Packers on small lines still stack cartons by hand, lifting up to 25 kg all day. They need a collaborative palletizing robot cell that takes cartons from an existing roller conveyor and stacks them on a pallet to its left or right. People change the full pallet with a hand truck while the other is being filled. There is no fence, and the hall floor may not be drilled. The cell moves to another line a few times a year.

The conveyor arrives at the rear on the centreline, its rollers 560 mm above the floor. Customers' own tools need an ISO 9409-1-50-4-M6 face. ISO 10218 and ISO/TS 15066 apply. The hall is dry, with cardboard dust.

The maker is a mid-sized machine builder that cuts, machines, welds, prints and assembles. Suppliers nearby mould, forge, cast, extrude, coat and make electronics.

| Need | Target or limit |
|---|---|
| Volume | 200 a year |
| Carton | 25 kg; 400 × 300 × 200 to 550 × 350 × 360 mm |
| Rate | 6 a minute, two shifts |
| Pallets | two, to 1,200 × 1,200 mm, 150 mm high |
| Stack top, above floor | 1,600 mm |
| Pallet out of level | 2° in any direction |
| Placing repeatability | ±0.5 mm |
| Floor space, without conveyor | 2,000 mm long, 4,000 mm wide |
| Doorway, with removable parts taken off | 1,800 mm wide |
| Truck pushing a pallet home | 1 kN |
| Mass | 500 kg |
| Supply | 220 V single-phase, 3.5 kW; air at 6 bar |
| Works cost | €30,000 |

**Design reasoning**

**The far carton sets the arm**

I start from the hardest place to reach. With a 750 mm wide base between the pallets, a pallet runs from 375 to 1,575 mm off the centreline. I set its rear edge 615 mm behind the arm's axis. The smallest carton in that corner has its centre at (415, 1,425), so the radius is 1,484 mm.

A gantry over both pallets would reach it, but its posts would stand in the truck's way. A four-axis arm with levelling rods keeps a carton upright, but its rods make pinch points beside people, and it can't follow a pallet that leans sideways. I choose six rotary joints, with shoulder, elbow and first wrist axis parallel. The fifth axis deals with sideways lean.

The links are 850 and 720 mm, and the wrist adds 140 mm outward: 1,710 mm stretched. From the wrist's axis to the gripping face is 351 mm down. The tool also hangs 149 mm to one side, which helps by a few millimetres and is left out here. With the shoulder at 1,385 mm, the far corner can be served up to 1,385 + √(1,570² − 1,344²) − 351 = 1,845 mm. The first layer of 200 mm cartons puts the wrist 684 mm below the shoulder, where the radius is still 1,553 mm. A shoulder at 1,000 mm would stop at 1,460 mm and miss the stack height. A lifting column would also work, but it adds a guided, powered axis that the reach doesn't need. The cost aim settles it: a fixed pedestal.

**Torque, joint by joint**

I allow 5.6 kg for the tool. Carton and tool at full stretch ask (25 + 5.6) × 9.81 × 1.71 = 513 N m of J2. The arm's own weight brings my estimate to 860 N m. At the far carton the load's share is 30.6 × 9.81 × 1.484 = 445 N m, so the total is at most 445 + 347 = 792 N m.

The joints need a hole for cables, little backlash and a short length. Planetary gears of this ratio need several stages, so I take strain wave gears with frameless motors on hollow shafts. J2 has a 7 N m motor and 160:1, which is 1,120 N m before losses. I rate it at 819 N m, with 1,147 N m as the gear's repeated peak. By that estimate the pallet is within the rating; full stretch is not.

J1 carries no weight in torque, but must swing it. About 100 kg m² brought to 120°/s in 0.4 s takes some 520 N m, so it shares J2's module. J3 holds about 350 N m with the forearm level, against 430 rated. J4 holds 30.6 × 9.81 × 0.14 = 42 N m, nearly 50 with the wrist's weight, against 80. At rest J5 sees only an off-centre carton: 12 N m for 50 mm. As the base speeds up, the tallest carton hangs 0.53 m below J5's axis and asks 25 × 5.2 × 1.44 × 0.53 = 99 N m, above the 80 rated but below the 157 peak. J6 needs about 14 N m to turn the largest carton up to speed in 0.2 s. Those three share the small module.

The brakes hold 8 × 160 = 1,280 N m at J2, 640 at J3 and 180 in the wrist. J1's crossed roller bearing sees 2 × 860 / 0.124 = 13.9 kN from tilt, against 50.9 kN static.

One joint size throughout would hang 180 mm barrels on the wrist. Three sizes, 180, 154 and 98 mm across, keep the far end light and still repeat pieces.

**Housings that take a finished drive**

Each drive is a round cartridge, built and tested on the bench, then lowered into the barrel from the cap end. A bulge beside the barrel makes room for plugs, leads and the cap's bosses. That hollow T can't be milled economically from solid, and dies for three sizes wouldn't pay at 200 to 600 castings a year. I sand-cast it in A356, with 5 mm walls, 4 mm on the small one, and stock on the bored seats. Inside, round pieces are turned: cases and plates in 6061, output flanges in 7075, motor shafts in 42CrMo4. Caps are milled from plate, with cooling grooves.

The links are drawn 6063 tubes, 110 × 4 and 80 × 3 mm, bonded and pinned into turned fittings. At 860 N m the upper tube sees 860,000 / 34,100 = 25 MPa, perhaps three times that at a pin hole, where fatigue has to be worked out. Both ends are drilled in one jig, so the axes come out parallel. Modules join by spigot, socket and radial screws, with a key pin for angle and a silicone band over the heads.

**Standing without anchors**

The cabinet's 2 mm sheet is no foundation for an arm. A 200 × 200 × 8 mm steel pedestal stands inside it on the deck. Under 860 N m the tube turns 860,000 × 926 / (210,000 × 37.8 × 10⁶) = 0.0001 rad, which is 0.17 mm at the tool.

On its four main feet, 225 mm off the centreline, the base gives roughly 490 × 9.81 × 0.225 = 1,080 N m against tipping. The stretched arm asks about 660 N m about the same line. That is enough at rest, but thin for a hard stop. The stop beams that square the pallets therefore get feet of their own, 1,690 mm out. These stand behind the arm's axis, so a hard stop over a pallet's front corner still has to be calculated. The 12 mm deck weighs 103 kg and spares separate ballast.

Each beam is held by four M8 screws, so it comes off for the doorway. A hard stop could then tip the cell, so a 4 mm plate closes each beam's inner end, and a fail-safe sensor on the plinth looks at it from 2 mm away. While either beam is missing, the safety relay keeps the drives off. A 1 kN push on its stub, 1,130 mm out, loads the nearer pair with 1,000 × 715 / 315 = 2.3 kN, or 1.1 kN a screw. A tight M8 holds about 2.2 kN by friction. Four 300 kg castors, screwed down through the deck, lift the cell to be moved.

Plinth and pedestal are sawn tube and cut plate in S235, welded. The cabinet is laser-cut and folded DC01. A low docking frame is screwed to the deck behind it.

**Grip, power and hoses**

The gripper is 350 × 270 mm, so the smallest carton covers it. Its foam pad has 48 holes of 28 mm, 29,600 mm² in all. Holding 25 kg takes 245 / 29,600 = 8 kPa; the ejector can draw 60. Each hole is fed through a 1.2 mm throttle, so an open one doesn't spoil the rest.

The arm runs on 48 V from a 3 kW supply, which is 62 A. Two 10 mm² cores, a control cable and a 6 mm hose pass the 21 mm lined bores of J1 to J3; beyond a 20 A fuse in the elbow the cores are 2.5 mm². Every joint's board sits under its cap. At J6 the air goes down a fixed pipe into a turning seal, and signals cross a slip ring, so nothing twists there.

A stop is controlled: the motors halt the arm, the brakes close, then the contactors open. A battery, selector and held button release one brake at a time to free a person.

Motors, gears, bearings, brakes, encoders, controls, feet and castors are bought.

**Order of work**

The plinth comes first, then pedestal, wired backplate and the cabinet lowered over them. The arm grows outward from its foot, plugs being mated in each open socket. Tool and caps close it. In service a cap gives access to its board, and the tool comes off by four screws, its air and contacts parting by themselves.

**Verdicts**

- 25 kg: not shown. At rest over level pallets J2 sees at most 792 N m against 819, and a 2° lean adds some 17, but the arm's 347 is an estimate. It must be summed piece by piece; if it grows, arm or tool must get lighter. At full stretch J2 works between rated and peak, as does J5 while the base speeds up. Held level, the tool with the tallest carton would ask some 145 N m of J4, also above its rating; stacking never needs that.
- Carton sizes: met by the pad. Grip on porous card: to be tested.
- Conveyor: met. Cartons are taken 1.14 m from the arm's axis, and at that height it reaches 1.69 m.
- Cardboard dust: to be tested. Caps and doors have gaskets, the fan a filter and the ejector a screen, but the 1.2 mm throttles lie open.
- Six a minute: to be tested. The longest base turn is about 132°, some 1.5 s each way out of 10 s, but contact limits may slow it.
- Two shifts: to be tested. J2's gear has its full life at 523 N m; I estimate 384 root mean square, though the gear's life goes by the cubic mean, still to be drawn from the cycle.
- Pallets and 1,600 mm stack: reach met, 1,845 mm at the far corner. Elbow clearance over near places is to be tested, since the controller, not hard stops, limits the joints.
- 2° lean: reach met. The stack's top moves out by 1,600 × sin 2° = 56 mm, where the arm still serves over 1,700 mm; J4 and J5 tilt the carton. Nothing measures the lean yet, so how the controller learns it must be settled.
- ±0.5 mm: to be tested. The 19-bit output encoder resolves 0.02 mm at full reach; the deck's flexing is unknown.
- Floor space: met, 1,762 mm with the isolator's knob, and 3,508 mm.
- Doorway: met, 1,540 mm with the stop beams off.
- 1 kN push: the beams' screws hold it, by the friction above. Whether the soles slide on a dusty floor is to be tested.
- Mass: missed. I estimate 560 kg; the heavy deck is the price of standing unanchored. Some 60 kg must come out of deck and plinth before release, and how thin the deck may become has to be worked out against tipping, its flexing under the pedestal and the hold of the M12 threads cut in it for pedestal and lifting eyes.
- Supply: single-phase met. The ejector is rated at 6 bar, but regulator, valve and hose take some of it: its vacuum is to be tested. 3.5 kW isn't shown, because both supplies at full output leave only 260 W for losses, so the controller must cap what the axes draw together, at a figure yet to be set.
- ISO 9409 face: missed. Its sizes are right, but the air pipe fills the middle of the recess up to the face, and stops a tool with a solid centring boss. The pipe's end must be made removable. ISO 10218 and ISO/TS 15066: missed. Contact sensing from motor current alone is to be tested. The safety relay has inputs for an area scanner, but the cell includes none. With no fence and a tool that can pass at 2.09 × 1.71 = 3.6 m/s, before release it must get scanners on every open side and a safety-rated speed monitor, which slow the arm to a harmless contact speed or stop it while anyone is within reach. Fields and speeds have to be worked out and measured, and pallet changes may cost rate.
- Cost: not costed. The fixed pedestal, shared joint sizes, sand castings and stock tube serve it; the scanners and the speed monitor work against it, and must be counted in.

The model doesn't have these changes yet: it still has the heavy deck and plinth and the fixed pipe end, and lacks the scanners and the speed monitor.

design.py (build123d, millimetres) builds the pieces and their assembly, and ends with product, the parts list, where each made piece names the folder of its shop programs. Part 1 of 6:

FILE: design.py
"""Collaborative palletizing cell: a six-axis arm for 25 kg on a control cabinet and a steel plinth."""

import math
from collections import defaultdict
from dataclasses import dataclass
from itertools import groupby

from build123d import *


# ---------------------------------------------------------------- arm
UPPER_ARM, FOREARM = 850, 720  # between the axes
SHOULDER_Z = 1385
BASE_ANGLE, SHOULDER_ANGLE, ELBOW_ANGLE = 7.5, 39.5, 101.5
UPPER_TUBE_D, UPPER_TUBE_WALL = 110, 4
FORE_TUBE_D, FORE_TUBE_WALL = 80, 3

SLIP = 0.03  # play of a register in the drive, on the diameter
SOCKET_SLIP = 0.09  # play of a spigot between two links
BOND = 0.06  # play of a bonded seat
TUBE_BOND = 0.3  # play round a bonded stock tube
BEARING_GRIP = 0.012  # k6 seat in an inner ring, N6 round an outer one
CAM_GRIP = 0.05  # wave generator on its shaft
TUBE_GRIP = 0.03  # cable tube in the flexspline's nut
RING_SLIP = 0.02  # play of an encoder ring on its seat
SHIM, NIP = 0.3, 0.03  # each ring of an output bearing is measured, and gets the shim that squeezes it by this much
END_FLOAT = 0.2  # how far the gear's thrust can lift the motor shaft against its wave washer
SEAL_GRIP = 0.15  # a shaft seal's rubber case in its bore, a side
BAND_GRIP = 0.5  # a rubber band is stretched by this, a side
LEAD = 0.5  # lead-in chamfer
EDGE_BREAK = 0.4  # on the cut edges of sheet and plate that a hand meets
BROAD_FACE = 10000  # mm2: more than any cut face of a sheet has
RUN_GAP = 1  # between a housing and the collar that turns below it
PILOT = 3  # depth of a register
CASE_PILOT = 6  # depth of the gear case's register in the housing
STOCK, BORE_STOCK = 2, 1.5  # machining stock in the cored seats, and in the barrel that the drive slides down
BEARING_W, TUBE_BEARING_W = 7, 4  # motor bearings, and the cable tube's
BOARD_T, READER_T, CABLE_PLATE_T, PLATE_HUB = 1.6, 1.6, 3, 1
RING_GAP, SENSOR_GAP, SENSOR = 0.5, 0.8, (3, 3, 1)  # under each encoder ring, and from its face to its sensor
GASKET_T, GASKET_GAP = 3, 2  # foam, free and squeezed
POST_ANGLES = (60, 180, 270)
CAP_ANGLES, BOSS_H, LAP_PLAY = (112, 180, 248), 16, 0.1  # a cap's screws lie round the bulge
FLEX_SCREWS, BRAKE_SCREWS = 8, 3
KEY_PIN, KEY_AT, KEY_SLOT = 4, 7, (4.05, 10)  # a pin in each spigot finds a slot in its socket, under the band
LINK_PIN, LINK_PIN_ANGLES = (4, 10), (0, 135, 225)  # clock and lock each end of a bonded tube
HOSE_D, HOSE_ELBOW_D, HOSE_ELBOW_LEG = 6, 10.4, 16  # a push-in elbow under each cap parts the hose
FUSE_HOLDER, FUSE_LUG, FUSE_X, FUSE_SCREWS = (30, 26, 40), 6, -13, [(-44, -7), (-44, 7)]  # the wrist's fuse, under the elbow's cap
BRIDGE, BRIDGE_AT, GAP_PAD_T = (10, 42, 15), (-45, 28), 1.5  # leads the heat of an arm board's transistors to the cap
READER_LEAD_ANGLE, CONTROL_ANGLE, RING_SCREW_ANGLE = 25, 75, 90
TERMINAL_ANGLES, RISE_ANGLE = {"48 V": -25, "0 V": -65}, -33  # a board's screw terminals; each one's core comes up so much further round
TERMINAL_PIN, TERMINAL_PIN_HOLE = 1.13, 1.85
REST_D, REST_AT = 10, (43, -45)  # radius and angle of a nylon rest that bears the driver's push on an arm board's terminals
LINER_WALL, LINER_FLARE, LINER_GRIP = 0.5, 1.5, 0.09  # a PTFE sleeve lines each cable tube
FLANGE_BLEND, WINDOW_R = 3, 6  # corners of an output flange, and of the window for a stator's leads

PITCH = {2: 0.4, 3: 0.5, 4: 0.7, 5: 0.8, 6: 1, 8: 1.25, 10: 1.5, 12: 1.75, 16: 2, 20: 2.5}
CLEAR = {3: 3.4, 4: 4.5, 5: 5.5, 6: 6.6, 8: 9, 10: 11, 12: 13.5, 16: 17.5}
TAP_DRILL = {3: 2.5, 4: 3.3, 5: 4.2, 6: 5, 8: 6.8, 10: 8.5, 12: 10.2, 16: 14, 20: 17.5}
HEAD = {3: 5.5, 4: 7, 5: 8.5, 6: 10, 8: 13, 10: 16, 12: 18}
KEY = {3: 2.5, 4: 3, 5: 4, 6: 5, 8: 6, 10: 8, 12: 10}
SUNK_HEAD = 2.24  # ISO 10642, in thread diameters
SUNK = 0.3  # how far a countersunk head lies below a round face


@dataclass
class Rear:
    """What lies behind a motor."""
    name: str
    tube_d: float  # cable tube
    tube_wall: float
    tube_seal: tuple  # outside, width
    tube_bearing: float  # outside
    bearing_d: float
    bearing_od: float
    washer_h: float  # wave washer at work
    ring_seat: float  # shaft under the motor's encoder ring
    rings: tuple  # outside of the output's and of the motor's encoder ring
    ring_screw: tuple  # thread, length
    flats: float  # shaft across the flats that drive the brake
    brake_d: float
    brake_h: float
    brake_screw: float  # length
    post_m: int  # thread of posts, and of the screws of brake, board and cap
    post_r: float
    reader_post: float
    board_post: float
    headroom: float  # board to cap
    lap: tuple  # the cap's skirt: wall, depth
    boss_r: float  # round a cap screw
    cap_sink: tuple  # diameter, depth
    cap_screw: float  # length
    board_hole: float
    hose_x: float
    core_d: float  # each of the harness's two power cores
    signal_d: float  # its control cable
    lead_d: float  # each of the motor's three leads
    plug: tuple  # depth, width and height of the motor's connector
    plug_at: tuple
    pin_pitch: float  # its power pins
    pin_hole: float
    terminal: tuple  # soldered screw terminal: thread, side, height, pins a side
    terminal_r: float
    lug: tuple  # palm's width and thickness, hole to end, barrel's outside, bore and length
    rise_r: float  # where the cores come up past the board
    sockets: tuple  # the control cable's sockets with their plugs, for the tube and for the branch: depth, width, height
    sockets_r: tuple
    power_plug: tuple  # in-line pair: diameter, length
    control_plug: tuple  # width, thickness, length
    lanes: dict  # each strand's place in the cable tube

    def __post_init__(self):
        self.bore_r = self.tube_d / 2 - self.tube_wall
        self.hub_r = self.tube_bearing / 2 + 2
        self.window_w = self.plug[1] + 4
        self.ring_h = (self.reader_post - SENSOR[2] - SENSOR_GAP) / 2 - RING_GAP
        self.ring_z = (2 * RING_GAP + self.ring_h, RING_GAP)  # output's and motor's, above the brake


# Cores of 10 mm2 and leads of 6 mm2 in the arm, 2.5 and 1.5 mm2 in the wrist
ARM_REAR = Rear("Arm", tube_d=25, tube_wall=1.5, tube_seal=(32, 4), tube_bearing=32, bearing_d=40, bearing_od=52, washer_h=2.4, ring_seat=35, rings=(46, 60),
                ring_screw=(3, 5), flats=36, brake_d=100, brake_h=24, brake_screw=30, post_m=4, post_r=42, reader_post=12, board_post=6, headroom=17,
                lap=(2, 7), boss_r=6, cap_sink=(8.5, 3.5), cap_screw=16, board_hole=40, hose_x=65.5, core_d=5.5, signal_d=6, lead_d=4.2,
                plug=(12, 24, 28), plug_at=(-70, 16), pin_pitch=7, pin_hole=3.2, terminal=(5, 10, 5, 3), terminal_r=46, lug=(11, 2, 20.5, 6.8, 4.8, 9), rise_r=67,
                sockets=((11, 21, 6), (6, 21, 10)), sockets_r=(54, 63), power_plug=(13, 50), control_plug=(16, 7, 24),
                lanes={"air": (4, 4), "control": (-4.7, 1.9), "0 V": (-2.5, -5.4), "48 V": (4.7, -3.6)})
WRIST_REAR = Rear("Wrist", tube_d=15, tube_wall=1, tube_seal=(21, 3), tube_bearing=21, bearing_d=25, bearing_od=37, washer_h=1.8, ring_seat=21, rings=(33, 43),
                  ring_screw=(2, 4), flats=22, brake_d=62, brake_h=17, brake_screw=25, post_m=3, post_r=26, reader_post=10, board_post=5, headroom=12.3,
                  lap=(1.5, 5), boss_r=4.5, cap_sink=(6.5, 2.2), cap_screw=12, board_hole=24, hose_x=38.5, core_d=3, signal_d=4, lead_d=2.4,
                  plug=(8, 16, 20), plug_at=(-43, 11), pin_pitch=4.5, pin_hole=1.7, terminal=(4, 7, 4, 2), terminal_r=28, lug=(8, 1.6, 14, 4.2, 2.6, 7), rise_r=42,
                  sockets=((7, 16, 4.4), (4.5, 13.3, 7.3)), sockets_r=(34, 37.5), power_plug=(7, 32), control_plug=(12, 7, 24),
                  lanes={"air": (0.6, 2), "control": (-3.2, -1.7), "0 V": (-0.3, -4.1), "48 V": (2.9, -3)})


@dataclass
class Size:
    """One size of joint. z = 0 is the housing's output end, the cap lies at +z, the branch at +x and the bulge at -x."""
    name: str
    r: float  # barrel
    bulge_r: float
    bulge: float  # the bulge's centre behind the axis
    step: float  # where the bulge begins
    neck: float  # output end to the branch's axis
    top: float  # branch's axis to the cap's face
    branch: float  # axis to the branch's end
    cap_edge: float
    groove_w: float
    groove_pitch: float
    grooves: tuple  # each field: x of its first groove, and how many
    wall: float
    socket_r: float
    spigot: float  # length
    band_w: float
    band_t: float
    radial_m: int
    radial_n: int
    radial_at: float  # from the socket's end
    radial_screw: float
    key_pin: float  # length
    collar: float  # output flange's rim
    web: float  # output flange's floor
    recess_r: float  # round its screws' heads
    flange: float  # housing's inner flange
    case_d: float
    case_m: int
    case_n: int
    case_pcd: float
    case_screw: float
    case_pin: tuple  # diameter, length
    case_pins: tuple  # their places in screw pitches; uneven, so that the drive goes in one way only
    seal: tuple  # bore, outside, width
    roller: tuple  # crossed roller bearing: bore, outside, width, rollers' circle, roller
    hub_lip: float
    hub_pin: tuple  # diameter, length
    teeth_d: float
    spline: tuple  # circular spline: outside, width, bolt circle, thread, screw length, screws
    cup: float  # flexspline's output face to the circular spline
    boss: tuple  # flexspline's boss: outside, bore, thickness, bolt circle, thread, screw length
    keeper: tuple  # two screws keep nut, flexspline and hub together while the flange is off: circle, thread, length
    nut_t: float
    plate_t: float  # front plate and motor housing's flange
    motor: tuple  # stator outside, stack, air gap diameter, rotor bore, end winding, bare rim
    can_wall: float
    ratio: int
    brake: str
    rear: Rear

    def __post_init__(self):
        self.branch_r = self.r - 1.5
        self.bore_r = self.r - self.wall
        self.band_r = self.branch_r - self.band_t
        self.spigot_r = self.socket_r - SOCKET_SLIP / 2
        self.spigot_bore_r = self.band_r - SUNK - self.radial_screw - 0.7
        self.socket_depth = self.spigot + 0.5
        self.radial_thread = round(self.socket_r - self.spigot_bore_r + 0.7)
        self.shoulder = RUN_GAP + self.collar  # housing's end to the next socket's end
        self.floor = -RUN_GAP - self.web
        self.hub_z = self.flange + PILOT
        self.roller_top = self.flange + self.roller[2]
        self.shim_top = self.roller_top + SHIM - NIP
        self.flex_z = self.roller_top + self.hub_lip
        self.tube_z = self.flex_z - PILOT
        self.nut_z = self.flex_z + self.boss[2]
        self.nut_top = self.nut_z + self.nut_t
        self.spline_z = self.flex_z + self.cup
        self.spline_top = self.spline_z + self.spline[1]
        self.can_z = self.spline_top + self.plate_t
        self.front_bearing = self.spline_top + 4
        self.stack_z = max(self.front_bearing + BEARING_W + 4, self.can_z + 3.5 + self.motor[4])
        self.stack_top = self.stack_z + self.motor[1]
        self.rear_bearing = self.stack_top + self.motor[4] + 2
        self.brake_z = round(self.rear_bearing + BEARING_W + self.rear.washer_h + 2.5)
        self.brake_top = self.brake_z + self.rear.brake_h
        self.shaft_top = self.brake_top + RING_GAP + self.rear.ring_h
        self.reader_z = self.brake_top + self.rear.reader_post
        self.plate_z = self.reader_z + READER_T
        self.tube_top = self.plate_z + CABLE_PLATE_T + PLATE_HUB
        self.board_z = self.plate_z + CABLE_PLATE_T + self.rear.board_post
        self.board_top = self.board_z + BOARD_T
        self.ceiling = self.board_top + self.rear.headroom
        self.hose_z = self.ceiling - HOSE_ELBOW_D / 2 - 0.3
        self.rim = self.ceiling - GASKET_GAP
        self.cap_z = self.ceiling - self.rear.lap[1]
        self.length = self.neck + self.top
        self.cap_seat = self.length - self.rear.cap_sink[1]
        self.can_r = self.motor[0] / 2 + self.can_wall
        self.window_z = self.stack_top + 1
        self.lead_angle = round(math.degrees(math.atan2(self.rear.plug_at[1], self.rear.plug_at[0])))


LARGE = Size("Large", r=90, bulge_r=80, bulge=42, step=31, neck=102, top=133, branch=107, cap_edge=6, groove_w=3, groove_pitch=8, grooves=((9, 7),),
             wall=5, socket_r=81, spigot=20, band_w=17, band_t=1.5, radial_m=5, radial_n=20, radial_at=10, radial_screw=16, key_pin=16, collar=3, web=7.5, recess_r=40,
             flange=12, case_d=168, case_m=5, case_n=16, case_pcd=159, case_screw=16, case_pin=(5, 20), case_pins=(0, 4, 8, 11), seal=(110, 130, 8),
             roller=(100, 150, 20, 123.8, 7.6), hub_lip=5, hub_pin=(4, 16), teeth_d=114.3, spline=(155, 19, 140, 8, 50, 16), cup=31, boss=(72, 36, 9.5, 54, 12, 70),
             keeper=(64, 4, 35), nut_t=15, plate_t=8, motor=(120, 38, 92, 76, 6.5, 2.8), can_wall=3, ratio=160, brake="Arm", rear=ARM_REAR)
MEDIUM = Size("Medium", r=77, bulge_r=70, bulge=27, step=40, neck=100, top=112, branch=92, cap_edge=5, groove_w=3, groove_pitch=7, grooves=((9, 7),),
              wall=5, socket_r=69.5, spigot=17, band_w=15, band_t=1.5, radial_m=5, radial_n=16, radial_at=8, radial_screw=12, key_pin=10, collar=3, web=7, recess_r=37,
              flange=11, case_d=141, case_m=5, case_n=12, case_pcd=131, case_screw=16, case_pin=(5, 20), case_pins=(0, 3, 6, 8), seal=(90, 110, 8),
              roller=(80, 120, 16, 99, 6.1), hub_lip=4, hub_pin=(4, 16), teeth_d=101.6, spline=(135, 17, 120, 6, 40, 12), cup=29, boss=(64, 32, 8.5, 50, 10, 60),
              keeper=(56, 4, 30), nut_t=12.5, plate_t=7, motor=(100, 27, 75, 62, 6, 2.5), can_wall=4, ratio=160, brake="Elbow", rear=ARM_REAR)
SMALL = Size("Small", r=49, bulge_r=44, bulge=18, step=24, neck=75, top=90, branch=62, cap_edge=4, groove_w=2, groove_pitch=4.5, grooves=((1.5, 8), (-28, 5)),
             wall=4, socket_r=42.5, spigot=15, band_w=12.5, band_t=1, radial_m=4, radial_n=10, radial_at=7, radial_screw=10, key_pin=10, collar=2, web=5, recess_r=24,
             flange=8, case_d=88, case_m=4, case_n=8, case_pcd=77, case_screw=12, case_pin=(4, 16), case_pins=(0, 3), seal=(47, 58, 6),
             roller=(40, 65, 10, 52, 3.8), hub_lip=3, hub_pin=(3, 12), teeth_d=63.5, spline=(85, 10, 75, 4, 30, 12), cup=22, boss=(40, 20, 5, 30, 6, 40),
             keeper=(33, 3, 20), nut_t=8, plate_t=5, motor=(60, 24, 43, 33, 4.5, 1.8), can_wall=3, ratio=100, brake="Wrist", rear=WRIST_REAR)
GROOVE_DEPTH = 2.5
CAST_R = 2.5  # blend in a casting's corners
BULGE_SLOPE = 0.3  # rise of the bulge's underside per mm of radius
ELBOW_FLANGE_T, ELBOW_HOLE = 8, 68


@dataclass(frozen=True)
class Fitting:
    """Joins a link tube to a housing's branch. z = 0 is the branch's end."""
    size: Size
    tube_d: float
    tube_wall: float
    collar: float
    dome: float
    length: float
    stop: float  # where the tube ends
    pins: float


SHOULDER_FITTING = Fitting(LARGE, UPPER_TUBE_D, UPPER_TUBE_WALL, collar=20, dome=32, length=47, stop=7, pins=39)
UPPER_FITTING = Fitting(MEDIUM, UPPER_TUBE_D, UPPER_TUBE_WALL, collar=14, dome=28, length=42, stop=4, pins=35)
FORE_FITTING = Fitting(MEDIUM, FORE_TUBE_D, FORE_TUBE_WALL, collar=14, dome=28, length=42, stop=4, pins=35)
WRIST_FITTING = Fitting(SMALL, FORE_TUBE_D, FORE_TUBE_WALL, collar=8, dome=22, length=28, stop=3, pins=19)
SLEEVE_WALL = 4.5
UPPER_TUBE_L = UPPER_ARM - LARGE.branch - MEDIUM.branch - SHOULDER_FITTING.stop - UPPER_FITTING.stop
FORE_TUBE_L = FOREARM - MEDIUM.branch - SMALL.branch - FORE_FITTING.stop - WRIST_FITTING.stop

# ---------------------------------------------------------------- tool
# The tool face is ISO 9409-1-50-4-M6.
ISO_D, ISO_PCD, ISO_RECESS, ISO_RECESS_DEPTH, ISO_PIN, ISO_M = 63, 50, 31.5, 6, 6, 6
TOOL_FLANGE_L, TOOL_DOME = 49, 27
# Nothing twists in J6: the air goes down a pipe that stands still, into a seal that turns with the tool, and the signals cross a slip ring.
PIPE_WALL, PIPE_BEND, PIPE_IN, PIPE_PAD, PIPE_PAD_X, PAD_SQUEEZE = 1, 15, 10, (10, 5), 16, 1
SLIP_RING, SLIP_RING_TOP, SLIP_RING_HUB, SLIP_RING_LEAD = (25, 18), -10, (14, 4), 2.5  # diameter and length; below the tool flange's rim; its collar
FLANGE_POCKET, FLANGE_FLOOR, TORQUE_PIN, TORQUE_PIN_AT, TORQUE_PIN_DEPTH = 40, 5, (3, 20), (-18, 0), 4.5
# Air and contacts mate as the tool's pilot goes home on its dowel, and part as it comes off.
PIPE_HOLE, CONTACTS, CONTACTS_X, CONTACTS_H = 6.5, (12, 5), -9, 6
TOOL_PILOT, TOOL_PLUG, TOOL_PLUG_PIN, AIR_SEAL, TOOL_LEAD, TOOL_LEAD_HOLE = 5.5, (27, 16), (2, 6), (6, 10, 3), 4, 4.2
G_THREAD, G_PITCH, G_DRILL, G_DEPTH, AIR_FITTING_H = 9.73, 0.907, 8.8, 8, 19  # G1/8
LID_HOLE, GROMMET_LEADS = 18, [(-5.5, 2.5), (-5.5, -2.5)]
TOOL_GROOVES, TOOL_GROOVE_W = (31, 39), 2
TOOL_TUBE_D, TOOL_TUBE_L, TOOL_TUBE_BORE, TOOL_TUBE_FLANGE = 39, 178, 24, 7
TUBE_FOOT_D, TUBE_FOOT_T = 80, 9
TUBE_FOOT_BLEND, TUBE_FOOT_PCD = 2, 62
GRIPPER_L, GRIPPER_W, GRIPPER_H, GRIPPER_CORNER = 350, 270, 30, 4
GRIPPER_WALL, GRIPPER_FLOOR, GRIPPER_RIB, GRIPPER_WELL, POCKET_R = 14, 4, 11, 100, 10
LID_T, LID_GASKET_T, LID_THREAD = 5, 1, 9
CLINCH_HOLE, CLINCH_KNURL, CLINCH_SHANK, CLINCH_THREAD = 8.7, 8.8, 1.4, 8  # closed nuts under the lid
POCKET = [(side - GRIPPER_RIB) / 2 - GRIPPER_WALL for side in (GRIPPER_L, GRIPPER_W)]
PAD_T, PAD_INSET, PAD_HOLE, PORT_D, PORT_PITCH, PORTS = 10, 3, 28, 1.2, 42, (8, 6)  # underside
EJECTOR, SWITCH, VALVE = (42, 20, 105), (-42, 10, 45), (-70, 16, 60)  # in the gripper's end wall: y, thread, length
PORT_Z = (GRIPPER_FLOOR + GRIPPER_H) / 2
RIM_X, RIM_Y = (GRIPPER_L - GRIPPER_WALL) / 2, (GRIPPER_W - GRIPPER_WALL) / 2
LID_SCREWS = [(x * RIM_X, y * RIM_Y) for x in (-1, 1) for y in (-0.7, 0, 0.7)] + [(x * RIM_X, y * RIM_Y) for x in (-0.7, 0, 0.7) for y in (-1, 1)]
LID_SCREWS += [(x, y) for s in (-1, 1) for x, y in ((s * (GRIPPER_WELL / 2 + 12), 0), (0, s * (GRIPPER_WELL / 2 + 12)))]

# ---------------------------------------------------------------- plinth and pedestal
DECK_Z, DECK_T, GROUND_GAP = 200, 12, 8
FRONT, PLINTH_W = -850, 750
WING_X, WING_W, WING_SPAN, DECK_END = 615, 150, 1540, 865
FRAME_H, FRAME_W, FRAME_WALL, END_PLATE_T = DECK_Z - DECK_T - GROUND_GAP, 80, 4, 6
FRAME_Z = GROUND_GAP + FRAME_H / 2
INNER_W = PLINTH_W - 2 * FRAME_W
SIDE_TUBE_L, WING_TUBE_L = WING_X - FRONT - END_PLATE_T, WING_SPAN - 2 * END_PLATE_T
CROSS_X = 200
FOOT_PLATE_W, FOOT_PLATE_T, FOOT_PLATE_Z, FOOT_PLATES_X = 200, 15, 110, (-735, 480)
# Levelling feet: thread, stud, base, height under the stud, rim, across flats, hexagon, ball
LEVELLER, BEAM_LEVELLER, SOLE_T = (16, 125, 80, 38, 5.2, 24, 9, 21), (12, 100, 60, 31, 4.4, 17, 7, 16), 3
NUT = {5: (8, 4.7), 6: (10, 5.2), 12: (18, 10.8), 16: (24, 14.8)}  # ISO 4032: across flats, height
WASHER = (13, 24, 0, 2.5)  # ISO 7089, M12
LEVELLER_AT, CASTOR_AT, ACCESS_D = (-55, 225), (55, 225), 36
CASTOR_M, CASTOR_STEM, CASTOR_ACCESS = 20, 75, 16  # screwed down through the deck, the castors lift the cell 25 higher than it stands
LEVELLERS, CASTORS = ([(x + way * at[0], side * at[1]) for x, way in zip(FOOT_PLATES_X, (1, -1)) for side in (-1, 1)] for at in (LEVELLER_AT, CASTOR_AT))
EYE_HOLES = [(x, side * LEVELLER_AT[1]) for x in FOOT_PLATES_X for side in (-1, 1)]  # M12, for lifting eyes
SENSOR_X, SENSOR_M, SENSOR_WINDOW, VENT_HOLE, DECK_HOLE, DECK_HOLE_AT = 15, 18, 22, 12, 30, (-290, -90)
DECK_EARTH_AT = (-630, -110)
BEAM, BEAM_WALL, BEAM_FROM, BEAM_TO, BEAM_FOOT = 100, 5, 375, 1750, 60
BEAM_X = WING_X + WING_W + BEAM / 2 + 1
BEAM_SCREWS = [(side * 25, along) for side in (-1, 1) for along in (40, 355)]
PLUG_T = 4  # a tube plug's head
BEAM_END_T, SENSOR_TAB, BEAM_SENSOR, BEAM_SENSOR_GAP = 4, (50, 50, 6), (12, 50), 2  # a sensor (thread, length) looks at each beam's closed end
PALLET_STOP, PALLET_STOP_Y = (60, 40, 3), 1130  # a stub on each beam ends flush with the wing, so that the pallet stands square
PALLET_STOP_L = BEAM_X - BEAM / 2 - WING_X - PLUG_T
NUT_STRIP, NUT_STRIP_AT = (70, 375, 8), 197.5  # gives those screws their thread inside the beam
DOCK_X, DOCK_L, DOCK_W, DOCK_TUBE, DOCK_WALL, DOCK_ACCESS = 475, 220, 570, 30, 2, 12
DOCK_SCREWS = [(DOCK_X + side * (DOCK_L - DOCK_TUBE) / 2, 0) for side in (-1, 1)]
COLUMN, COLUMN_WALL, COLUMN_TOP, COLUMN_PLATE_T, COLUMN_BASE = 200, 8, 1166, 20, (300, 270)
COLUMN_L = COLUMN_TOP - DECK_Z - 2 * COLUMN_PLATE_T
COLUMN_SCREWS = [(x * 130, y) for x in (-1, 1) for y in (-112, -38, 38, 112)]
COLUMN_HOLE, COLUMN_HOSE_HOLE, COLUMN_HOSE_AT = 60, 20, (-50, 400)
BLOCK, BLOCK_T, BLOCK_CORNER, BLOCK_SCREW_AT = 190, 35, 5, 76
BLOCK_SCREWS = [(x * BLOCK_SCREW_AT, y * BLOCK_SCREW_AT) for x in (-1, 1) for y in (-1, 1)]
FOOT_Z = COLUMN_TOP + BLOCK_T
FOOT_H = SHOULDER_Z - LARGE.neck - LARGE.shoulder - FOOT_Z
FOOT_PCD, FOOT_SCREWS, FOOT_PILOT, FOOT_BORE, FOOT_RING_H, FOOT_DOWEL = 150, 8, 130, 120, 36, 8
INLET_Z, INLET_M = 18, 25  # the arm's connector, above the block
IO_BOX, IO_BOX_Z, IO_BOX_SCREWS, IO_SCREW_Z = (96, 22, 45), 1180, 76, 1190
HOOD_X, HOOD_L, HOOD_W, HOOD_H, HOOD_WALL, HOOD_BOSS = 135, 150, 70, 66, 3, 14
HOOD_SEAT, HOOD_WELL = 6, 9.6  # its screws' heads lie low, in wells
HOOD_SCREWS = [(HOOD_X + x, side * (HOOD_W - HOOD_BOSS) / 2) for x in (HOOD_BOSS / 2, HOOD_L - HOOD_BOSS / 2) for side in (-1, 1)]
HARNESS_X = 230
IO_HOLE = 9.5
ROOF_GROMMET = (30, 24, 37, 2.2, 1)  # hole, bore, outside, flange, push-in lip

# ---------------------------------------------------------------- cabinet
SHEET, BEND_R, SEAM = 2, 2, 0.6
REAR, CABINET_W, CABINET_TOP, SLOPE_Z, BEVEL = 305, 350, 1170, 882, 30
HALF = CABINET_W / 2
SLOPE_END = FRONT + CABINET_TOP - SLOPE_Z
SEAMS_X, FILLER_W = (-103, 128), 24  # the front seam is a double one
SEAM_STRIP_W, SEAM_STRIPS_X = 50, (SEAMS_X[0] + FILLER_W / 2, SEAMS_X[1])  # strips close the seams from inside
FOOT_LIP = (1050, 25, 3)  # along each wall, on the deck
WALL_TOP = CABINET_TOP - SHEET
DOOR_FRONT, DOOR_REAR, DOOR_LOW, DOOR_HIGH, DOOR_KNEE, DOOR_GAP = -790, -224, 230, 1137, 897, 3
LOCK_X, LOCKS_Z, LOCK_D, LOCK_FLAT, LOCK_L, LOCK_CAM = -742, (322, 824), 19, 16, 24, 45
FRAME_OUT, FRAME_LIP, DOOR_GASKET = 23, 14, (2, 12)  # the rebate behind a door and its gasket, from the door's edge
REBATE = 3 * SHEET  # wall, spacer and frame
HINGE_X, HINGE_IN, HINGES_Z, HINGE_H, HINGE_PIN = DOOR_REAR + 30, 10, (300, 1090), 16, 6
NECK_R, NECK_T, NECK_ANGLE = 50, 6, 61  # a hinge's gooseneck reaches round the frame's lip
HINGE_PAD, HINGE_PAD_X, HINGE_PLATE_T, HINGE_SCREWS_X = (42, 5), -68.5, 8, (-64, -80)  # the leaf is bolted to a tapped plate on the door
DOOR_SWING = 120.2  # the gooseneck meets the lip
RAIL, RAIL_WALL, RAIL_L, RAIL_Z, RAILS_X = (30, 18), 1.5, 620, 260, (-793, -480)
SILL, SILL_X, SILL_SCREWS_X = (1100, 30, 5), -260, (-750, -515, -280)  # its screws lie behind the door
SILL_SCREWS = [(x, side * (HALF - SHEET - SILL[1] / 2)) for x in SILL_SCREWS_X for side in (-1, 1)]
PANEL_HOLE = 22.3  # for 22 mm controls
SCREEN, SCREEN_CUT, SCREEN_UP, SCREEN_DEPTH = (248, 170), (234, 156), 256, 38
SCREEN_SCREWS = [(x * 107, y * 68) for x in (-1, 1) for y in (-1, 1)]
CONTROLS_UP, CONTROLS_PITCH = 92, 55
PALLET_BUTTONS, ISOLATOR_Z, VENT, VENT_CUT, VENT_Z, OUTLET_Z = (100, 812), 700, 150, 125, 326, 1020
LAMP_X, LAMP_Y, LAMP_D, LAMP_BASE, LAMP_H = -478, 125, 48, 21, 52
SERVICE_Y, GLAND_Z, AIR_Z, GLAND_HOLE, AIR_HOLE = -135, 405, 487, 20.3, 21.3
HATCH, HATCH_Z, HATCH_LAP, HATCH_GASKET_T = (190, 680), 575, 20, 1  # a screwed cover opens the bay behind the pedestal
HATCH_SCREWS = [(side * (HATCH[0] + HATCH_LAP) / 2, 160 * k) for side in (-1, 1) for k in range(-2, 3)]
SHEET_NUTS = {4: (5.4, 7.9), 5: (6.4, 8.7)}  # self-clinching: hole, body
RELEASE_BUTTON_AT, SELECTOR_AT, SELECTOR_DEPTH = (125, 1020), (125, 1085), 55  # the brake release, on the rear face
SLOPE = Plane((FRONT, 0, SLOPE_Z), x_dir=(0, -1, 0), z_dir=(-1, 0, 1))
FRONT_FACE = Plane((FRONT, 0, 0), x_dir=(0, -1, 0), z_dir=(-1, 0, 0))
REAR_FACE = Plane((REAR, 0, 0), x_dir=(0, 1, 0), z_dir=(1, 0, 0))

BACK_FROM, BACK_TO, BACK_TOP, BACK_T, BACK_LEG = -720, -155, 900, 3, 45  # backplate
BACK_SCREWS = [(x, 30) for x in (-680, -480, -280)]
DIN_L, DIN_X, DIN_SCREW_PITCH, DIN_Z = 500, -440, 470, (770, 480, 290)  # 35 mm rail to EN 60715
DIN_SCREWS = [(DIN_X + side * DIN_SCREW_PITCH / 2, z) for z in DIN_Z for side in (-1, 1)]
SUPPLY, SUPPLY_AT = (278, 178, 64), (-450, 620)
SUPPLY_SCREWS = [(x * 118, z * 40) for x in (-1, 1) for z in (-1, 1)]
RECEIVER, RECEIVER_AT, RECEIVER_SCREWS = (135, 400, 72), (-460, 385), [(-100, 0), (100, 0)]  # diameter, length, axis above its feet
STAY_Z, STAY_W, STAY_FOOT, STAY_SCREW_X = 850, 50, 45, -170
# What sits on the rails: x, rail, width, height, depth.
DEVICES = {"Breaker": ((-640,), 0, 36, 85, 70), "Mains filter": ((-580,), 0, 50, 110, 75), "Control supply": ((-500,), 0, 63, 125, 113),
           "Safety relay": ((-435,), 0, 45, 100, 114), "Contactor": ((-375, -315), 0, 55, 85, 95),
           "Motor breaker": ((-265,), 0, 27, 85, 70), "Control fuses": ((-232,), 0, 37, 85, 70),
           "IO module": ((-615,), 1, 75, 100, 70), "Controller": ((-485,), 1, 160, 130, 100), "Brake chopper": ((-355,), 1, 70, 120, 100),
           "Terminal block": ((-265,), 1, 90, 60, 48), "Earth bar": ((-600,), 2, 90, 60, 48),
           "Filter regulator": ((-450,), 2, 90, 130, 62), "Air valve": ((-340,), 2, 45, 70, 60),
           "Brake fuses": ((-525,), 2, 50, 85, 70), "Lowering relay": ((-384,), 2, 36, 90, 70), "Release battery": ((-226,), 2, 70, 130, 98)}
BUSHES = {"Cable bush": (IO_HOLE, SHEET), "Deck bush": (DECK_HOLE, DECK_T), "Tube bush": (SENSOR_WINDOW, FRAME_WALL), "Pedestal bush": (COLUMN_HOSE_HOLE, COLUMN_WALL)}  # hole, wall
STUD_L, STUD_FLANGE, LUG_T, LUG_L = 16, (7.5, 1), 0.8, 15  # M6 earth studs to ISO 13918 and their ring terminals
LUG_Z = STUD_FLANGE[1] + NUT[6][1]

# ---------------------------------------------------------------- what the cell works on
PALLET, PALLET_H, CARTON, CARTON_GAP, BIG_CARTON = 1200, 152, (400, 300, 285), 4, (548, 340, 360)
PALLET_PULL = 1500  # a truck draws the pallet out of its bay
CONVEYOR_FROM, CONVEYOR_L, CONVEYOR_W, ROLLER_Z, ROLLER_D, ROLLER_PITCH = 850, 1530, 460, 535, 50, 100
GUIDE_GAP, GUIDE_TOP, LEGS_X = 360, 618, (75, 1305)
CONVEYOR_MOTOR, CONVEYOR_MOTOR_X = (90, 90, 105), 1195

UP, DOWN = (0, 0, 1), (0, 0, -1)
BELOW, ABOVE = (Align.CENTER, Align.CENTER, Align.MAX), (Align.CENTER, Align.CENTER, Align.MIN)


# ================================================================ sketches and features that many pieces share
def half_section(corners):
    """The section of a turned piece, through corners (r, z). A third number chamfers that corner, or rounds it if negative."""
    with BuildSketch() as section:
        with BuildLine():
            Polyline(*[corner[:2] for corner in corners], close=True)
        make_face()
        for r, z, size in (corner for corner in corners if len(corner) == 3):
            vertex = section.vertices().sort_by_distance((r, z, 0))[0]
            chamfer(vertex, size) if size > 0 else fillet(vertex, -size)
    return Plane.XZ * section.face()


def ring(bore, outside, low, high, *edge):
    return half_section([(r, z, *edge) for r, z in ((bore / 2, low), (outside / 2, low), (outside / 2, high), (bore / 2, high))])


def egg(j, inset=0, z=0, stock=0):
    """A housing's section: the barrel and the bulge, joined by their tangents. stock sets the barrel in further."""
    r, rear_r = j.r - inset - stock, j.bulge_r - inset
    lean = math.asin((r - rear_r) / j.bulge)
    ax, ay = -r * math.sin(lean), r * math.cos(lean)
    bx, by = -j.bulge - rear_r * math.sin(lean), rear_r * math.cos(lean)
    with BuildSketch(Plane.XY.offset(z)) as outline:
        with BuildLine():
            ThreePointArc((ax, -ay), (r, 0), (ax, ay))
            Line((ax, ay), (bx, by))
            ThreePointArc((bx, by), (-j.bulge - rear_r, 0), (bx, -by))
            Line((bx, -by), (ax, -ay))
        make_face()
    return outline.sketch


def folded(plane, middle, t=SHEET, r=BEND_R):
    """The section of a folded sheet, along its middle line."""
    with BuildSketch(plane) as section:
        with BuildLine():
            FilletPolyline(*middle, radius=r + t / 2)
        trace(line_width=t)
    return section.sketch


def flat_faces(part, *normals):
    """The outermost broad flat face that looks each way."""
    broad = part.faces().filter_by(GeomType.PLANE).filter_by(lambda face: face.area > BROAD_FACE)
    return [broad.filter_by(lambda face: face.normal_at().get_angle(Vector(way)) < 1).sort_by(Axis((0, 0, 0), way))[-1] for way in normals]


def rims(faces):
    return [edge for face in faces for edge in face.outer_wire().edges()]


def opening(face):
    """The edges of a face's largest cut-out."""
    return face.inner_wires().sort_by(SortBy.LENGTH)[-1].edges()


def cut_edges(part, faces):
    """The rims of a folded sheet's flat faces, without the bends."""
    bends = part.faces().filter_by(GeomType.CYLINDER).edges()
    return [edge for edge in rims(faces) if edge not in bends]


def broken(blank, *normals):
    """A flat piece, with the rim broken round each face that looks one of those ways."""
    with BuildPart() as part:
        add(blank)
        chamfer(rims(flat_faces(part, *normals)), EDGE_BREAK)
    return part.part


def box_section(w, h, wall, plane=Plane.XY):
    with BuildSketch(plane) as section:
        RectangleRounded(w, h, 2 * wall)
        RectangleRounded(w - 2 * wall, h - 2 * wall, wall, mode=Mode.SUBTRACT)
    return section.sketch


def polar(r, angle):
    return r * math.cos(math.radians(angle)), r * math.sin(math.radians(angle))


def bolt_circle(pcd, n, offset=0.5):
    """n points; the first lies offset pitches from +x."""
    return [polar(pcd / 2, (k + offset) * 360 / n) for k in range(n)]


def posts(rear):
    return [polar(rear.post_r, angle) for angle in POST_ANGLES]


def on_top(points, z):
    return [Pos(x, y, z) for x, y in points]


def from_below(points, z):
    return [Pos(x, y, z) * Rot(180, 0, 0) for x, y in points]


def radial(r, z, angle):
    """A place on a round face, its z pointing outward."""
    return Rot(0, 0, angle) * Pos(r, 0, z) * Rot(0, 90, 0)


def radial_screws(j, r):
    """The ring of screws in a socket whose end lies on z = 0."""
    return [radial(r, -j.radial_at, (k + 0.5) * 360 / j.radial_n) for k in range(j.radial_n)]


def key_place(r):
    return radial(r, -KEY_AT, 0)


def branch_socket(j):
    return Location(Plane((j.branch, 0, j.neck), x_dir=(0, 0, 1), z_dir=(1, 0, 0)))


def drilled(places, d, depth):
    """Plain holes, each down the -z of its place."""
    return [place * Solid.make_cylinder(d / 2, depth, Plane((0, 0, -depth))) for place in places]


def tapped(places, m, depth):
    """Blind threads, each with its drilled run-out."""
    core, end = TAP_DRILL[m] / 2, -depth - 2 * PITCH[m]
    hole = Solid.revolve(half_section([(0, 0), (m / 2, 0), (m / 2, -depth), (core, -depth), (core, end), (0, end)]), 360, Axis.Z)
    return [place * hole for place in places]


def countersunk(places, m, depth, sunk=0.0):
    """Clearance holes for ISO 10642 screws whose heads lie sunk below the face."""
    rim, r = SUNK_HEAD * m / 2 + sunk, CLEAR[m] / 2
    hole = Solid.revolve(half_section([(0, 0.2), (rim + 0.2, 0.2), (r, r - rim), (r, -depth), (0, -depth)]), 360, Axis.Z)
    return [place * hole for place in places]


def socket_holes(j, socket):
    """The countersinks of a socket, and the slot for its key."""
    width, depth = KEY_SLOT
    slot = Solid.make_box(j.band_r - j.socket_r + 2, width, depth, Plane((j.socket_r - 1, -width / 2, -depth)))
    return [socket * slot, *countersunk([socket * place for place in radial_screws(j, j.band_r)], j.radial_m, j.band_r - j.socket_r + 1, SUNK)]


def spigot_threads(j, socket):
    """The threads of a spigot, and the hole for its key."""
    wall = j.socket_r - j.spigot_bore_r + 1
    return drilled([socket * place for place in radial_screws(j, j.socket_r)], j.radial_m, wall) + drilled([socket * key_place(j.socket_r)], KEY_PIN, wall)


# ================================================================ housings and caps
def housing_skin(j, stock=0):
    """Barrel, bulge and branch as cast; stock lengthens the three ends."""
    neck_r, reach = j.r - 0.5, j.bulge + j.bulge_r + 1
    under = lambda r: (r, j.step + BULGE_SLOPE * (r - neck_r))
    with BuildPart() as skin:
        extrude(egg(j), j.rim + stock)
        revolve(half_section([under(0), under(reach), (reach, j.rim + stock), (0, j.rim + stock)]), Axis.Z, mode=Mode.INTERSECT)
        fillet(skin.edges().filter_by_position(Axis.Z, j.step, under(reach)[1]), j.cap_edge)
        with Locations((0, 0, -stock)):
            Cylinder(neck_r, j.rim, align=ABOVE)
        fillet(skin.edges(Select.NEW), CAST_R)
        with Locations(branch_socket(j) * Pos(0, 0, stock)):
            Cylinder(j.branch_r, j.branch + stock, rotation=(0, 0, 180), align=BELOW)
    return skin.part


def cap_screws(j):
    return [(x - j.bulge, y) for x, y in (polar(j.bulge_r - j.rear.boss_r, angle) for angle in CAP_ANGLES)]


def cap_thread(j):
    return math.ceil(j.rim - j.cap_seat + j.rear.cap_screw + 1.5 * PITCH[j.rear.post_m])


def housing_room(j, elbow=False, prints=1):
    """What the sand core leaves free; prints is how far it runs out of the three ends."""
    stock, boss_r = 0 if elbow else BORE_STOCK, j.rear.boss_r
    neck_r, reach, step = j.bore_r - stock - 0.2, j.bulge + j.bulge_r, j.step + j.wall
    boss = Solid.revolve(half_section([(0, -BOSS_H - boss_r), (boss_r, -BOSS_H), (boss_r, STOCK), (0, STOCK)]), 360, Axis.Z)
    if elbow:
        low_r = j.socket_r - STOCK
        low = [(low_r, -prints), (low_r, j.spigot + 2), (neck_r, j.spigot + 2 + neck_r - low_r)]
        high = [(reach, j.rim - ELBOW_FLANGE_T), (ELBOW_HOLE / 2, j.rim - ELBOW_FLANGE_T), (ELBOW_HOLE / 2, j.rim + prints), (0, j.rim + prints)]
    else:
        low_r, seat_r, seat_top = j.seal[1] / 2 - STOCK, j.case_d / 2 - STOCK, j.flange + CASE_PILOT - STOCK
        low = [(low_r, -prints), (low_r, j.flange + STOCK), (seat_r, j.flange + STOCK), (seat_r, seat_top), (neck_r, seat_top + neck_r - seat_r)]
        high = [(reach, j.rim + prints), (0, j.rim + prints)]
    with BuildPart() as room:
        extrude(egg(j, j.wall, -prints, stock), j.rim + 2 * prints)
        revolve(half_section([(0, -prints), *low, (neck_r, step), (reach, step + BULGE_SLOPE * (reach - neck_r)), *high]), Axis.Z, mode=Mode.INTERSECT)
        with Locations(branch_socket(j) * Pos(0, 0, prints)):
            Cylinder(j.socket_r - STOCK, j.branch + prints, rotation=(0, 0, 180), align=BELOW)
        add([place * boss for place in on_top(cap_screws(j), j.rim)], mode=Mode.SUBTRACT)
    return room.part


def socket_cuts(j, socket, outside_r):
    """A socket's bore, and the step that its band lies in."""
    bore = half_section([(0, 0), (j.socket_r + LEAD, 0), (j.socket_r, -LEAD), (j.socket_r, -j.socket_depth), (0, -j.socket_depth)])
    step = ring(2 * j.band_r, 2 * outside_r + 1, -j.band_w, 0)
    return [socket * Solid.revolve(section, 360, Axis.Z) for section in (bore, step)]


def case_screws(j):
    return bolt_circle(j.case_pcd, j.case_n)


def case_pins(j):
    return [polar(j.case_pcd / 2, k * 360 / j.case_n) for k in j.case_pins]


def rim_cuts(j):
    """The step that the cap's skirt stands on, and the threads in the bosses."""
    with BuildPart() as lap:
        extrude(egg(j, -1, j.cap_z), j.rim - j.cap_z)
        extrude(egg(j, j.rear.lap[0] + LAP_PLAY, j.cap_z), j.rim - j.cap_z, mode=Mode.SUBTRACT)
    return [lap.part, *tapped(on_top(cap_screws(j), j.rim), j.rear.post_m, cap_thread(j))]


def housing(j):
    seal_r, seat_r, seat_top = j.seal[1] / 2, j.case_d / 2 + SLIP, j.flange + CASE_PILOT
    with BuildPart() as part:
        add(housing_skin(j))
        add(housing_room(j), mode=Mode.SUBTRACT)
        revolve(half_section([(0, 0), (seal_r + LEAD, 0), (seal_r, LEAD), (seal_r, j.flange), (seat_r, j.flange), (seat_r, seat_top),  # seal bore and the gear case's seat
                              (j.bore_r, seat_top + j.bore_r - seat_r), (j.bore_r, j.rim - LEAD), (j.bore_r + LEAD, j.rim), (0, j.rim)]), Axis.Z, mode=Mode.SUBTRACT)
        add(rim_cuts(j), mode=Mode.SUBTRACT)
        add(socket_cuts(j, branch_socket(j), j.branch_r), mode=Mode.SUBTRACT)
        add(socket_holes(j, branch_socket(j)), mode=Mode.SUBTRACT)
        with Locations(*from_below(case_screws(j), 0)):
            CounterBoreHole(CLEAR[j.case_m] / 2, HEAD[j.case_m] / 2 + 0.5, j.case_m + 0.2, j.flange + 0.1)
        with Locations(*from_below(case_pins(j), 0)):
            Hole(j.case_pin[0] / 2, j.flange + 0.1)
    return part.part


def make_large_housing():
    return housing(LARGE)


def make_medium_housing():
    return housing(MEDIUM)


def make_small_housing():
    return housing(SMALL)


ELBOW_SOCKET = Rot(180, 0, 0)


def make_elbow_housing():
    j = MEDIUM
    with BuildPart() as part:
        add(housing_skin(j))
        add(housing_room(j, elbow=True), mode=Mode.SUBTRACT)
        for socket in (branch_socket(j), ELBOW_SOCKET):
            add(socket_cuts(j, socket, j.r), mode=Mode.SUBTRACT)
            add(socket_holes(j, socket), mode=Mode.SUBTRACT)
        add(rim_cuts(j), mode=Mode.SUBTRACT)
        add(countersunk(on_top(FUSE_SCREWS, j.rim), 4, ELBOW_FLANGE_T + 1), mode=Mode.SUBTRACT)
    return part.part


def grooves_x(j):
    return [first + k * j.groove_pitch for first, count in j.grooves for k in range(count)]


def cap(j):
    height = j.length - j.cap_z
    with BuildPart() as part:
        extrude(egg(j), height)
        fillet(part.edges().group_by(Axis.Z)[-1], j.cap_edge)
        extrude(egg(j, j.rear.lap[0]), j.rear.lap[1], mode=Mode.SUBTRACT)
        with Locations(*[(x, 0, height) for x in grooves_x(j)]):  # cooling grooves
            Box(j.groove_w, 2 * j.r + 2, GROOVE_DEPTH, align=BELOW, mode=Mode.SUBTRACT)
        with Locations(*on_top(cap_screws(j), height)):
            CounterBoreHole(CLEAR[j.rear.post_m] / 2, j.rear.cap_sink[0] / 2, j.rear.cap_sink[1], j.length - j.ceiling)
    return part.part


def make_large_cap():
    return cap(LARGE)


def make_medium_cap():
    return cap(MEDIUM)


def make_small_cap():
    return cap(SMALL)


def cap_gasket(j):
    with BuildPart() as part:
        with BuildSketch():
            add(egg(j, j.wall + 1.5))
            with Locations(*cap_screws(j)):  # a pad round each screw
                Circle(j.rear.boss_r, mode=Mode.SUBTRACT)
        opening = extrude(amount=GASKET_T, mode=Mode.PRIVATE)
        extrude(egg(j, j.rear.lap[0] + 0.3), GASKET_T)
        add(opening, mode=Mode.SUBTRACT)
        with Locations(*cap_screws(j)):
            Hole(j.rear.post_m / 2 + 0.1)
    return part.part


def make_large_cap_gasket():
    return cap_gasket(LARGE)


def make_medium_cap_gasket():
    return cap_gasket(MEDIUM)


def make_small_cap_gasket():
    return cap_gasket(SMALL)


def band(j):
    with BuildPart() as part:
        revolve(ring(2 * (j.band_r - BAND_GRIP), 2 * j.branch_r, -j.band_w + 0.25, -0.25), Axis.Z)
    return part.part


def make_large_band():
    return band(LARGE)


def make_medium_band():
    return band(MEDIUM)


def make_small_band():
    return band(SMALL)


# ================================================================ the drive in each housing
def spline_screws(j):
    return bolt_circle(j.spline[2], j.spline[5])


def flex_screws(j):
    return bolt_circle(j.boss[3], FLEX_SCREWS)


def brake_screws(rear):
    return bolt_circle(2 * rear.post_r, BRAKE_SCREWS, 0)


def keeper_screws(j):
    return bolt_circle(j.keeper[0], 2, 0)


def hub_pin_at(j):
    return 0, j.keeper[0] / 2


def keeper_thread(j):
    return math.ceil(j.keeper[2] - j.nut_top + j.flex_z + 1.5 * PITCH[j.keeper[1]])

def case_pin_depth(j):
    return j.case_pin[1] - j.flange + 2


def case_thread(j):
    return math.ceil(j.case_screw - j.flange + j.case_m + 0.2 + 1.5 * PITCH[j.case_m])


def spline_thread(j):
    return math.ceil(j.spline[4] - j.spline[1] - 2 * j.plate_t + 1.5 * PITCH[j.spline[3]])


def case_lip_r(j):
    return round((j.roller[1] + j.roller[3]) / 4)


def gear_case_section(j):
    r, seat_r, cup_r, spline_r = j.case_d / 2, (j.roller[1] - BEARING_GRIP) / 2, round(j.teeth_d / 2 + 1.5), j.spline[0] / 2
    lip_r, top = case_lip_r(j), j.spline_z + PILOT
    return [(seat_r, j.flange, LEAD), (r, j.flange, LEAD), (r, top, 0.3), (spline_r + SLIP / 2, top, LEAD), (spline_r + SLIP / 2, j.spline_z), (cup_r, j.spline_z, LEAD),
            (cup_r, j.roller_top + 2), (lip_r, j.roller_top + 2), (lip_r, j.shim_top), (seat_r, j.shim_top)]


def gear_case(j):
    with BuildPart() as part:
        revolve(half_section(gear_case_section(j)), Axis.Z)
        add(tapped(from_below(case_screws(j), j.flange), j.case_m, case_thread(j)), mode=Mode.SUBTRACT)
        add(drilled(from_below(case_pins(j), j.flange), j.case_pin[0], case_pin_depth(j)), mode=Mode.SUBTRACT)
        add(tapped(on_top(spline_screws(j), j.spline_z), j.spline[3], spline_thread(j)), mode=Mode.SUBTRACT)
    return part.part


def output_hub_section(j):
    bore_r, seat_r, lip_r = j.boss[1] / 2, (j.roller[0] + BEARING_GRIP) / 2, j.seal[0] / 2
    return [(bore_r, j.hub_z, LEAD), (seat_r, j.hub_z, LEAD), (seat_r, j.shim_top), (lip_r, j.shim_top), (lip_r, j.flex_z - 0.5),
            (j.boss[0] / 2, j.flex_z - 0.5), (j.boss[0] / 2, j.flex_z), (bore_r, j.flex_z, LEAD)]


def output_hub(j):
    with BuildPart() as part:
        revolve(half_section(output_hub_section(j)), Axis.Z)
        with Locations(*flex_screws(j)):
            Hole(CLEAR[j.boss[4]] / 2)
        add(tapped(on_top(keeper_screws(j), j.flex_z), j.keeper[1], keeper_thread(j)), mode=Mode.SUBTRACT)
        with Locations(*keeper_screws(j)):
            Hole(TAP_DRILL[j.keeper[1]] / 2)
        add(drilled(from_below([hub_pin_at(j)], j.hub_z), j.hub_pin[0], j.hub_pin[1] / 2 + 0.5), mode=Mode.SUBTRACT)
    return part.part


def flexspline_nut_section(j):
    bore_r, seat_r, spigot_r, r, low = j.rear.bore_r, (j.rear.tube_d - TUBE_GRIP) / 2, (j.boss[1] - SLIP) / 2, j.boss[0] / 2, j.flex_z - 2 * PILOT
    return [(bore_r, low, 1), (spigot_r, low, LEAD), (spigot_r, j.nut_z), (r, j.nut_z, LEAD), (r, j.nut_top, LEAD), (seat_r, j.nut_top, LEAD), (seat_r, j.tube_z), (bore_r, j.tube_z)]


def flexspline_nut(j):
    with BuildPart() as part:
        revolve(half_section(flexspline_nut_section(j)), Axis.Z)
        with Locations(*flex_screws(j)):
            Hole(j.boss[4] / 2)
        with Locations(*keeper_screws(j)):
            Hole(CLEAR[j.keeper[1]] / 2)
    return part.part


def output_flange_section(j):
    """Solid out to the spigot, and rounded in both corners that the arm's moment passes."""
    bore_r, pilot_r, neck_r = j.rear.tube_d / 2 + 0.5, (j.roller[0] - SLIP) / 2, j.seal[0] / 2
    low, top = -j.shoulder - j.spigot, j.hub_z
    return [(j.recess_r, low, 1), (j.spigot_r, low, LEAD), (j.spigot_r, -j.shoulder), (j.branch_r, -j.shoulder), (j.branch_r, -RUN_GAP, LEAD),
            (neck_r, -RUN_GAP, -FLANGE_BLEND), (neck_r, j.flange, LEAD), (pilot_r, j.flange), (pilot_r, top, LEAD), (bore_r, top, 1), (bore_r, j.floor, 1), (j.recess_r, j.floor, -FLANGE_BLEND)]


def flange_holes(j):
    """The places of the spigot's blind threads, and of its key's hole."""
    return [[Pos(0, 0, -j.shoulder) * place for place in places] for places in (radial_screws(j, j.socket_r), [key_place(j.socket_r)])]


def output_flange(j):
    threads, key_hole = flange_holes(j)
    with BuildPart() as part:
        revolve(half_section(output_flange_section(j)), Axis.Z)
        with Locations(*flex_screws(j)):
            Hole(CLEAR[j.boss[4]] / 2)
        add(drilled(on_top([hub_pin_at(j)], j.hub_z), j.hub_pin[0], j.hub_pin[1] / 2 + 1), mode=Mode.SUBTRACT)
        add(tapped(threads, j.radial_m, j.radial_thread) + drilled(key_hole, KEY_PIN, j.radial_thread + KEY_PIN / 2), mode=Mode.SUBTRACT)
    return part.part


def cable_tube_section(j, stock=0):
    """Ground all along, for the nut, the inner seal, the encoder ring and the bearing."""
    r, bore_r, edge = j.rear.tube_d / 2 + stock, j.rear.bore_r, 0.3 + stock
    return [(bore_r, j.tube_z, 0.3), (r, j.tube_z, edge), (r, j.tube_top, edge), (bore_r, j.tube_top, 0.3)]


def cable_tube(j):
    with BuildPart() as part:
        revolve(half_section(cable_tube_section(j)), Axis.Z)
    return part.part


def front_plate_section(j):
    r, spline_r, relief_r, seat_r = j.case_d / 2, j.spline[0] / 2 + SLIP / 2, round(j.teeth_d / 2 + 1.5), j.rear.bearing_od / 2
    pilot_r, low, top = j.motor[0] / 2 + SLIP / 2, j.spline_top - PILOT, j.front_bearing + BEARING_W
    return [(spline_r, low, LEAD), (r, low, 0.3), (r, j.can_z, LEAD), (pilot_r, j.can_z), (pilot_r, j.can_z + 2, LEAD), (seat_r + 3, j.can_z + 2), (seat_r + 3, top, 0.3),
            (seat_r, top, LEAD), (seat_r, j.front_bearing), (seat_r - 1.5, j.front_bearing), (seat_r - 1.5, j.spline_top + 1.5), (relief_r, j.spline_top + 1.5),
            (relief_r, j.spline_top), (spline_r, j.spline_top)]


def front_plate(j):
    with BuildPart() as part:
        revolve(half_section(front_plate_section(j)), Axis.Z)
        with Locations(*spline_screws(j)):
            Hole(CLEAR[j.spline[3]] / 2)
    return part.part


def motor_housing_section(j):
    r, bore_r, seat_r, flange_top = j.case_d / 2, (j.motor[0] + BOND) / 2, j.rear.bearing_od / 2, j.can_z + j.plate_t
    room_r, lip_z, stop_z = j.motor[0] / 2 - j.motor[5] + 1, j.rear_bearing + BEARING_W + j.rear.washer_h, j.rear_bearing + BEARING_W + END_FLOAT
    return [(bore_r, j.can_z, LEAD), (r, j.can_z, LEAD), (r, flange_top, LEAD), (j.can_r, flange_top), (j.can_r, j.brake_z, LEAD), (seat_r + 1, j.brake_z),
            (seat_r + 1, j.brake_z + 1.5, 0.3), (seat_r - 3, j.brake_z + 1.5, 0.3), (seat_r - 3, lip_z), (seat_r - 1, lip_z), (seat_r - 1, stop_z), (seat_r, stop_z),
            (seat_r, j.rear_bearing, LEAD), (room_r, j.rear_bearing), (room_r, j.stack_top), (bore_r, j.stack_top)]


def lead_window(j, inset=0):
    """Open to the rear and to the side: the stator's leads leave its end winding axially, and pass here with their plug, ahead of it."""
    length = j.can_r - j.motor[2] / 2 + 3 * WINDOW_R
    with BuildSketch() as window, Locations(Rot(0, 0, j.lead_angle) * Pos((j.motor[2] + length) / 2, 0)):
        RectangleRounded(length - 2 * inset, j.rear.window_w - 2 * inset, max(WINDOW_R - inset, 0.2))
    return window.sketch
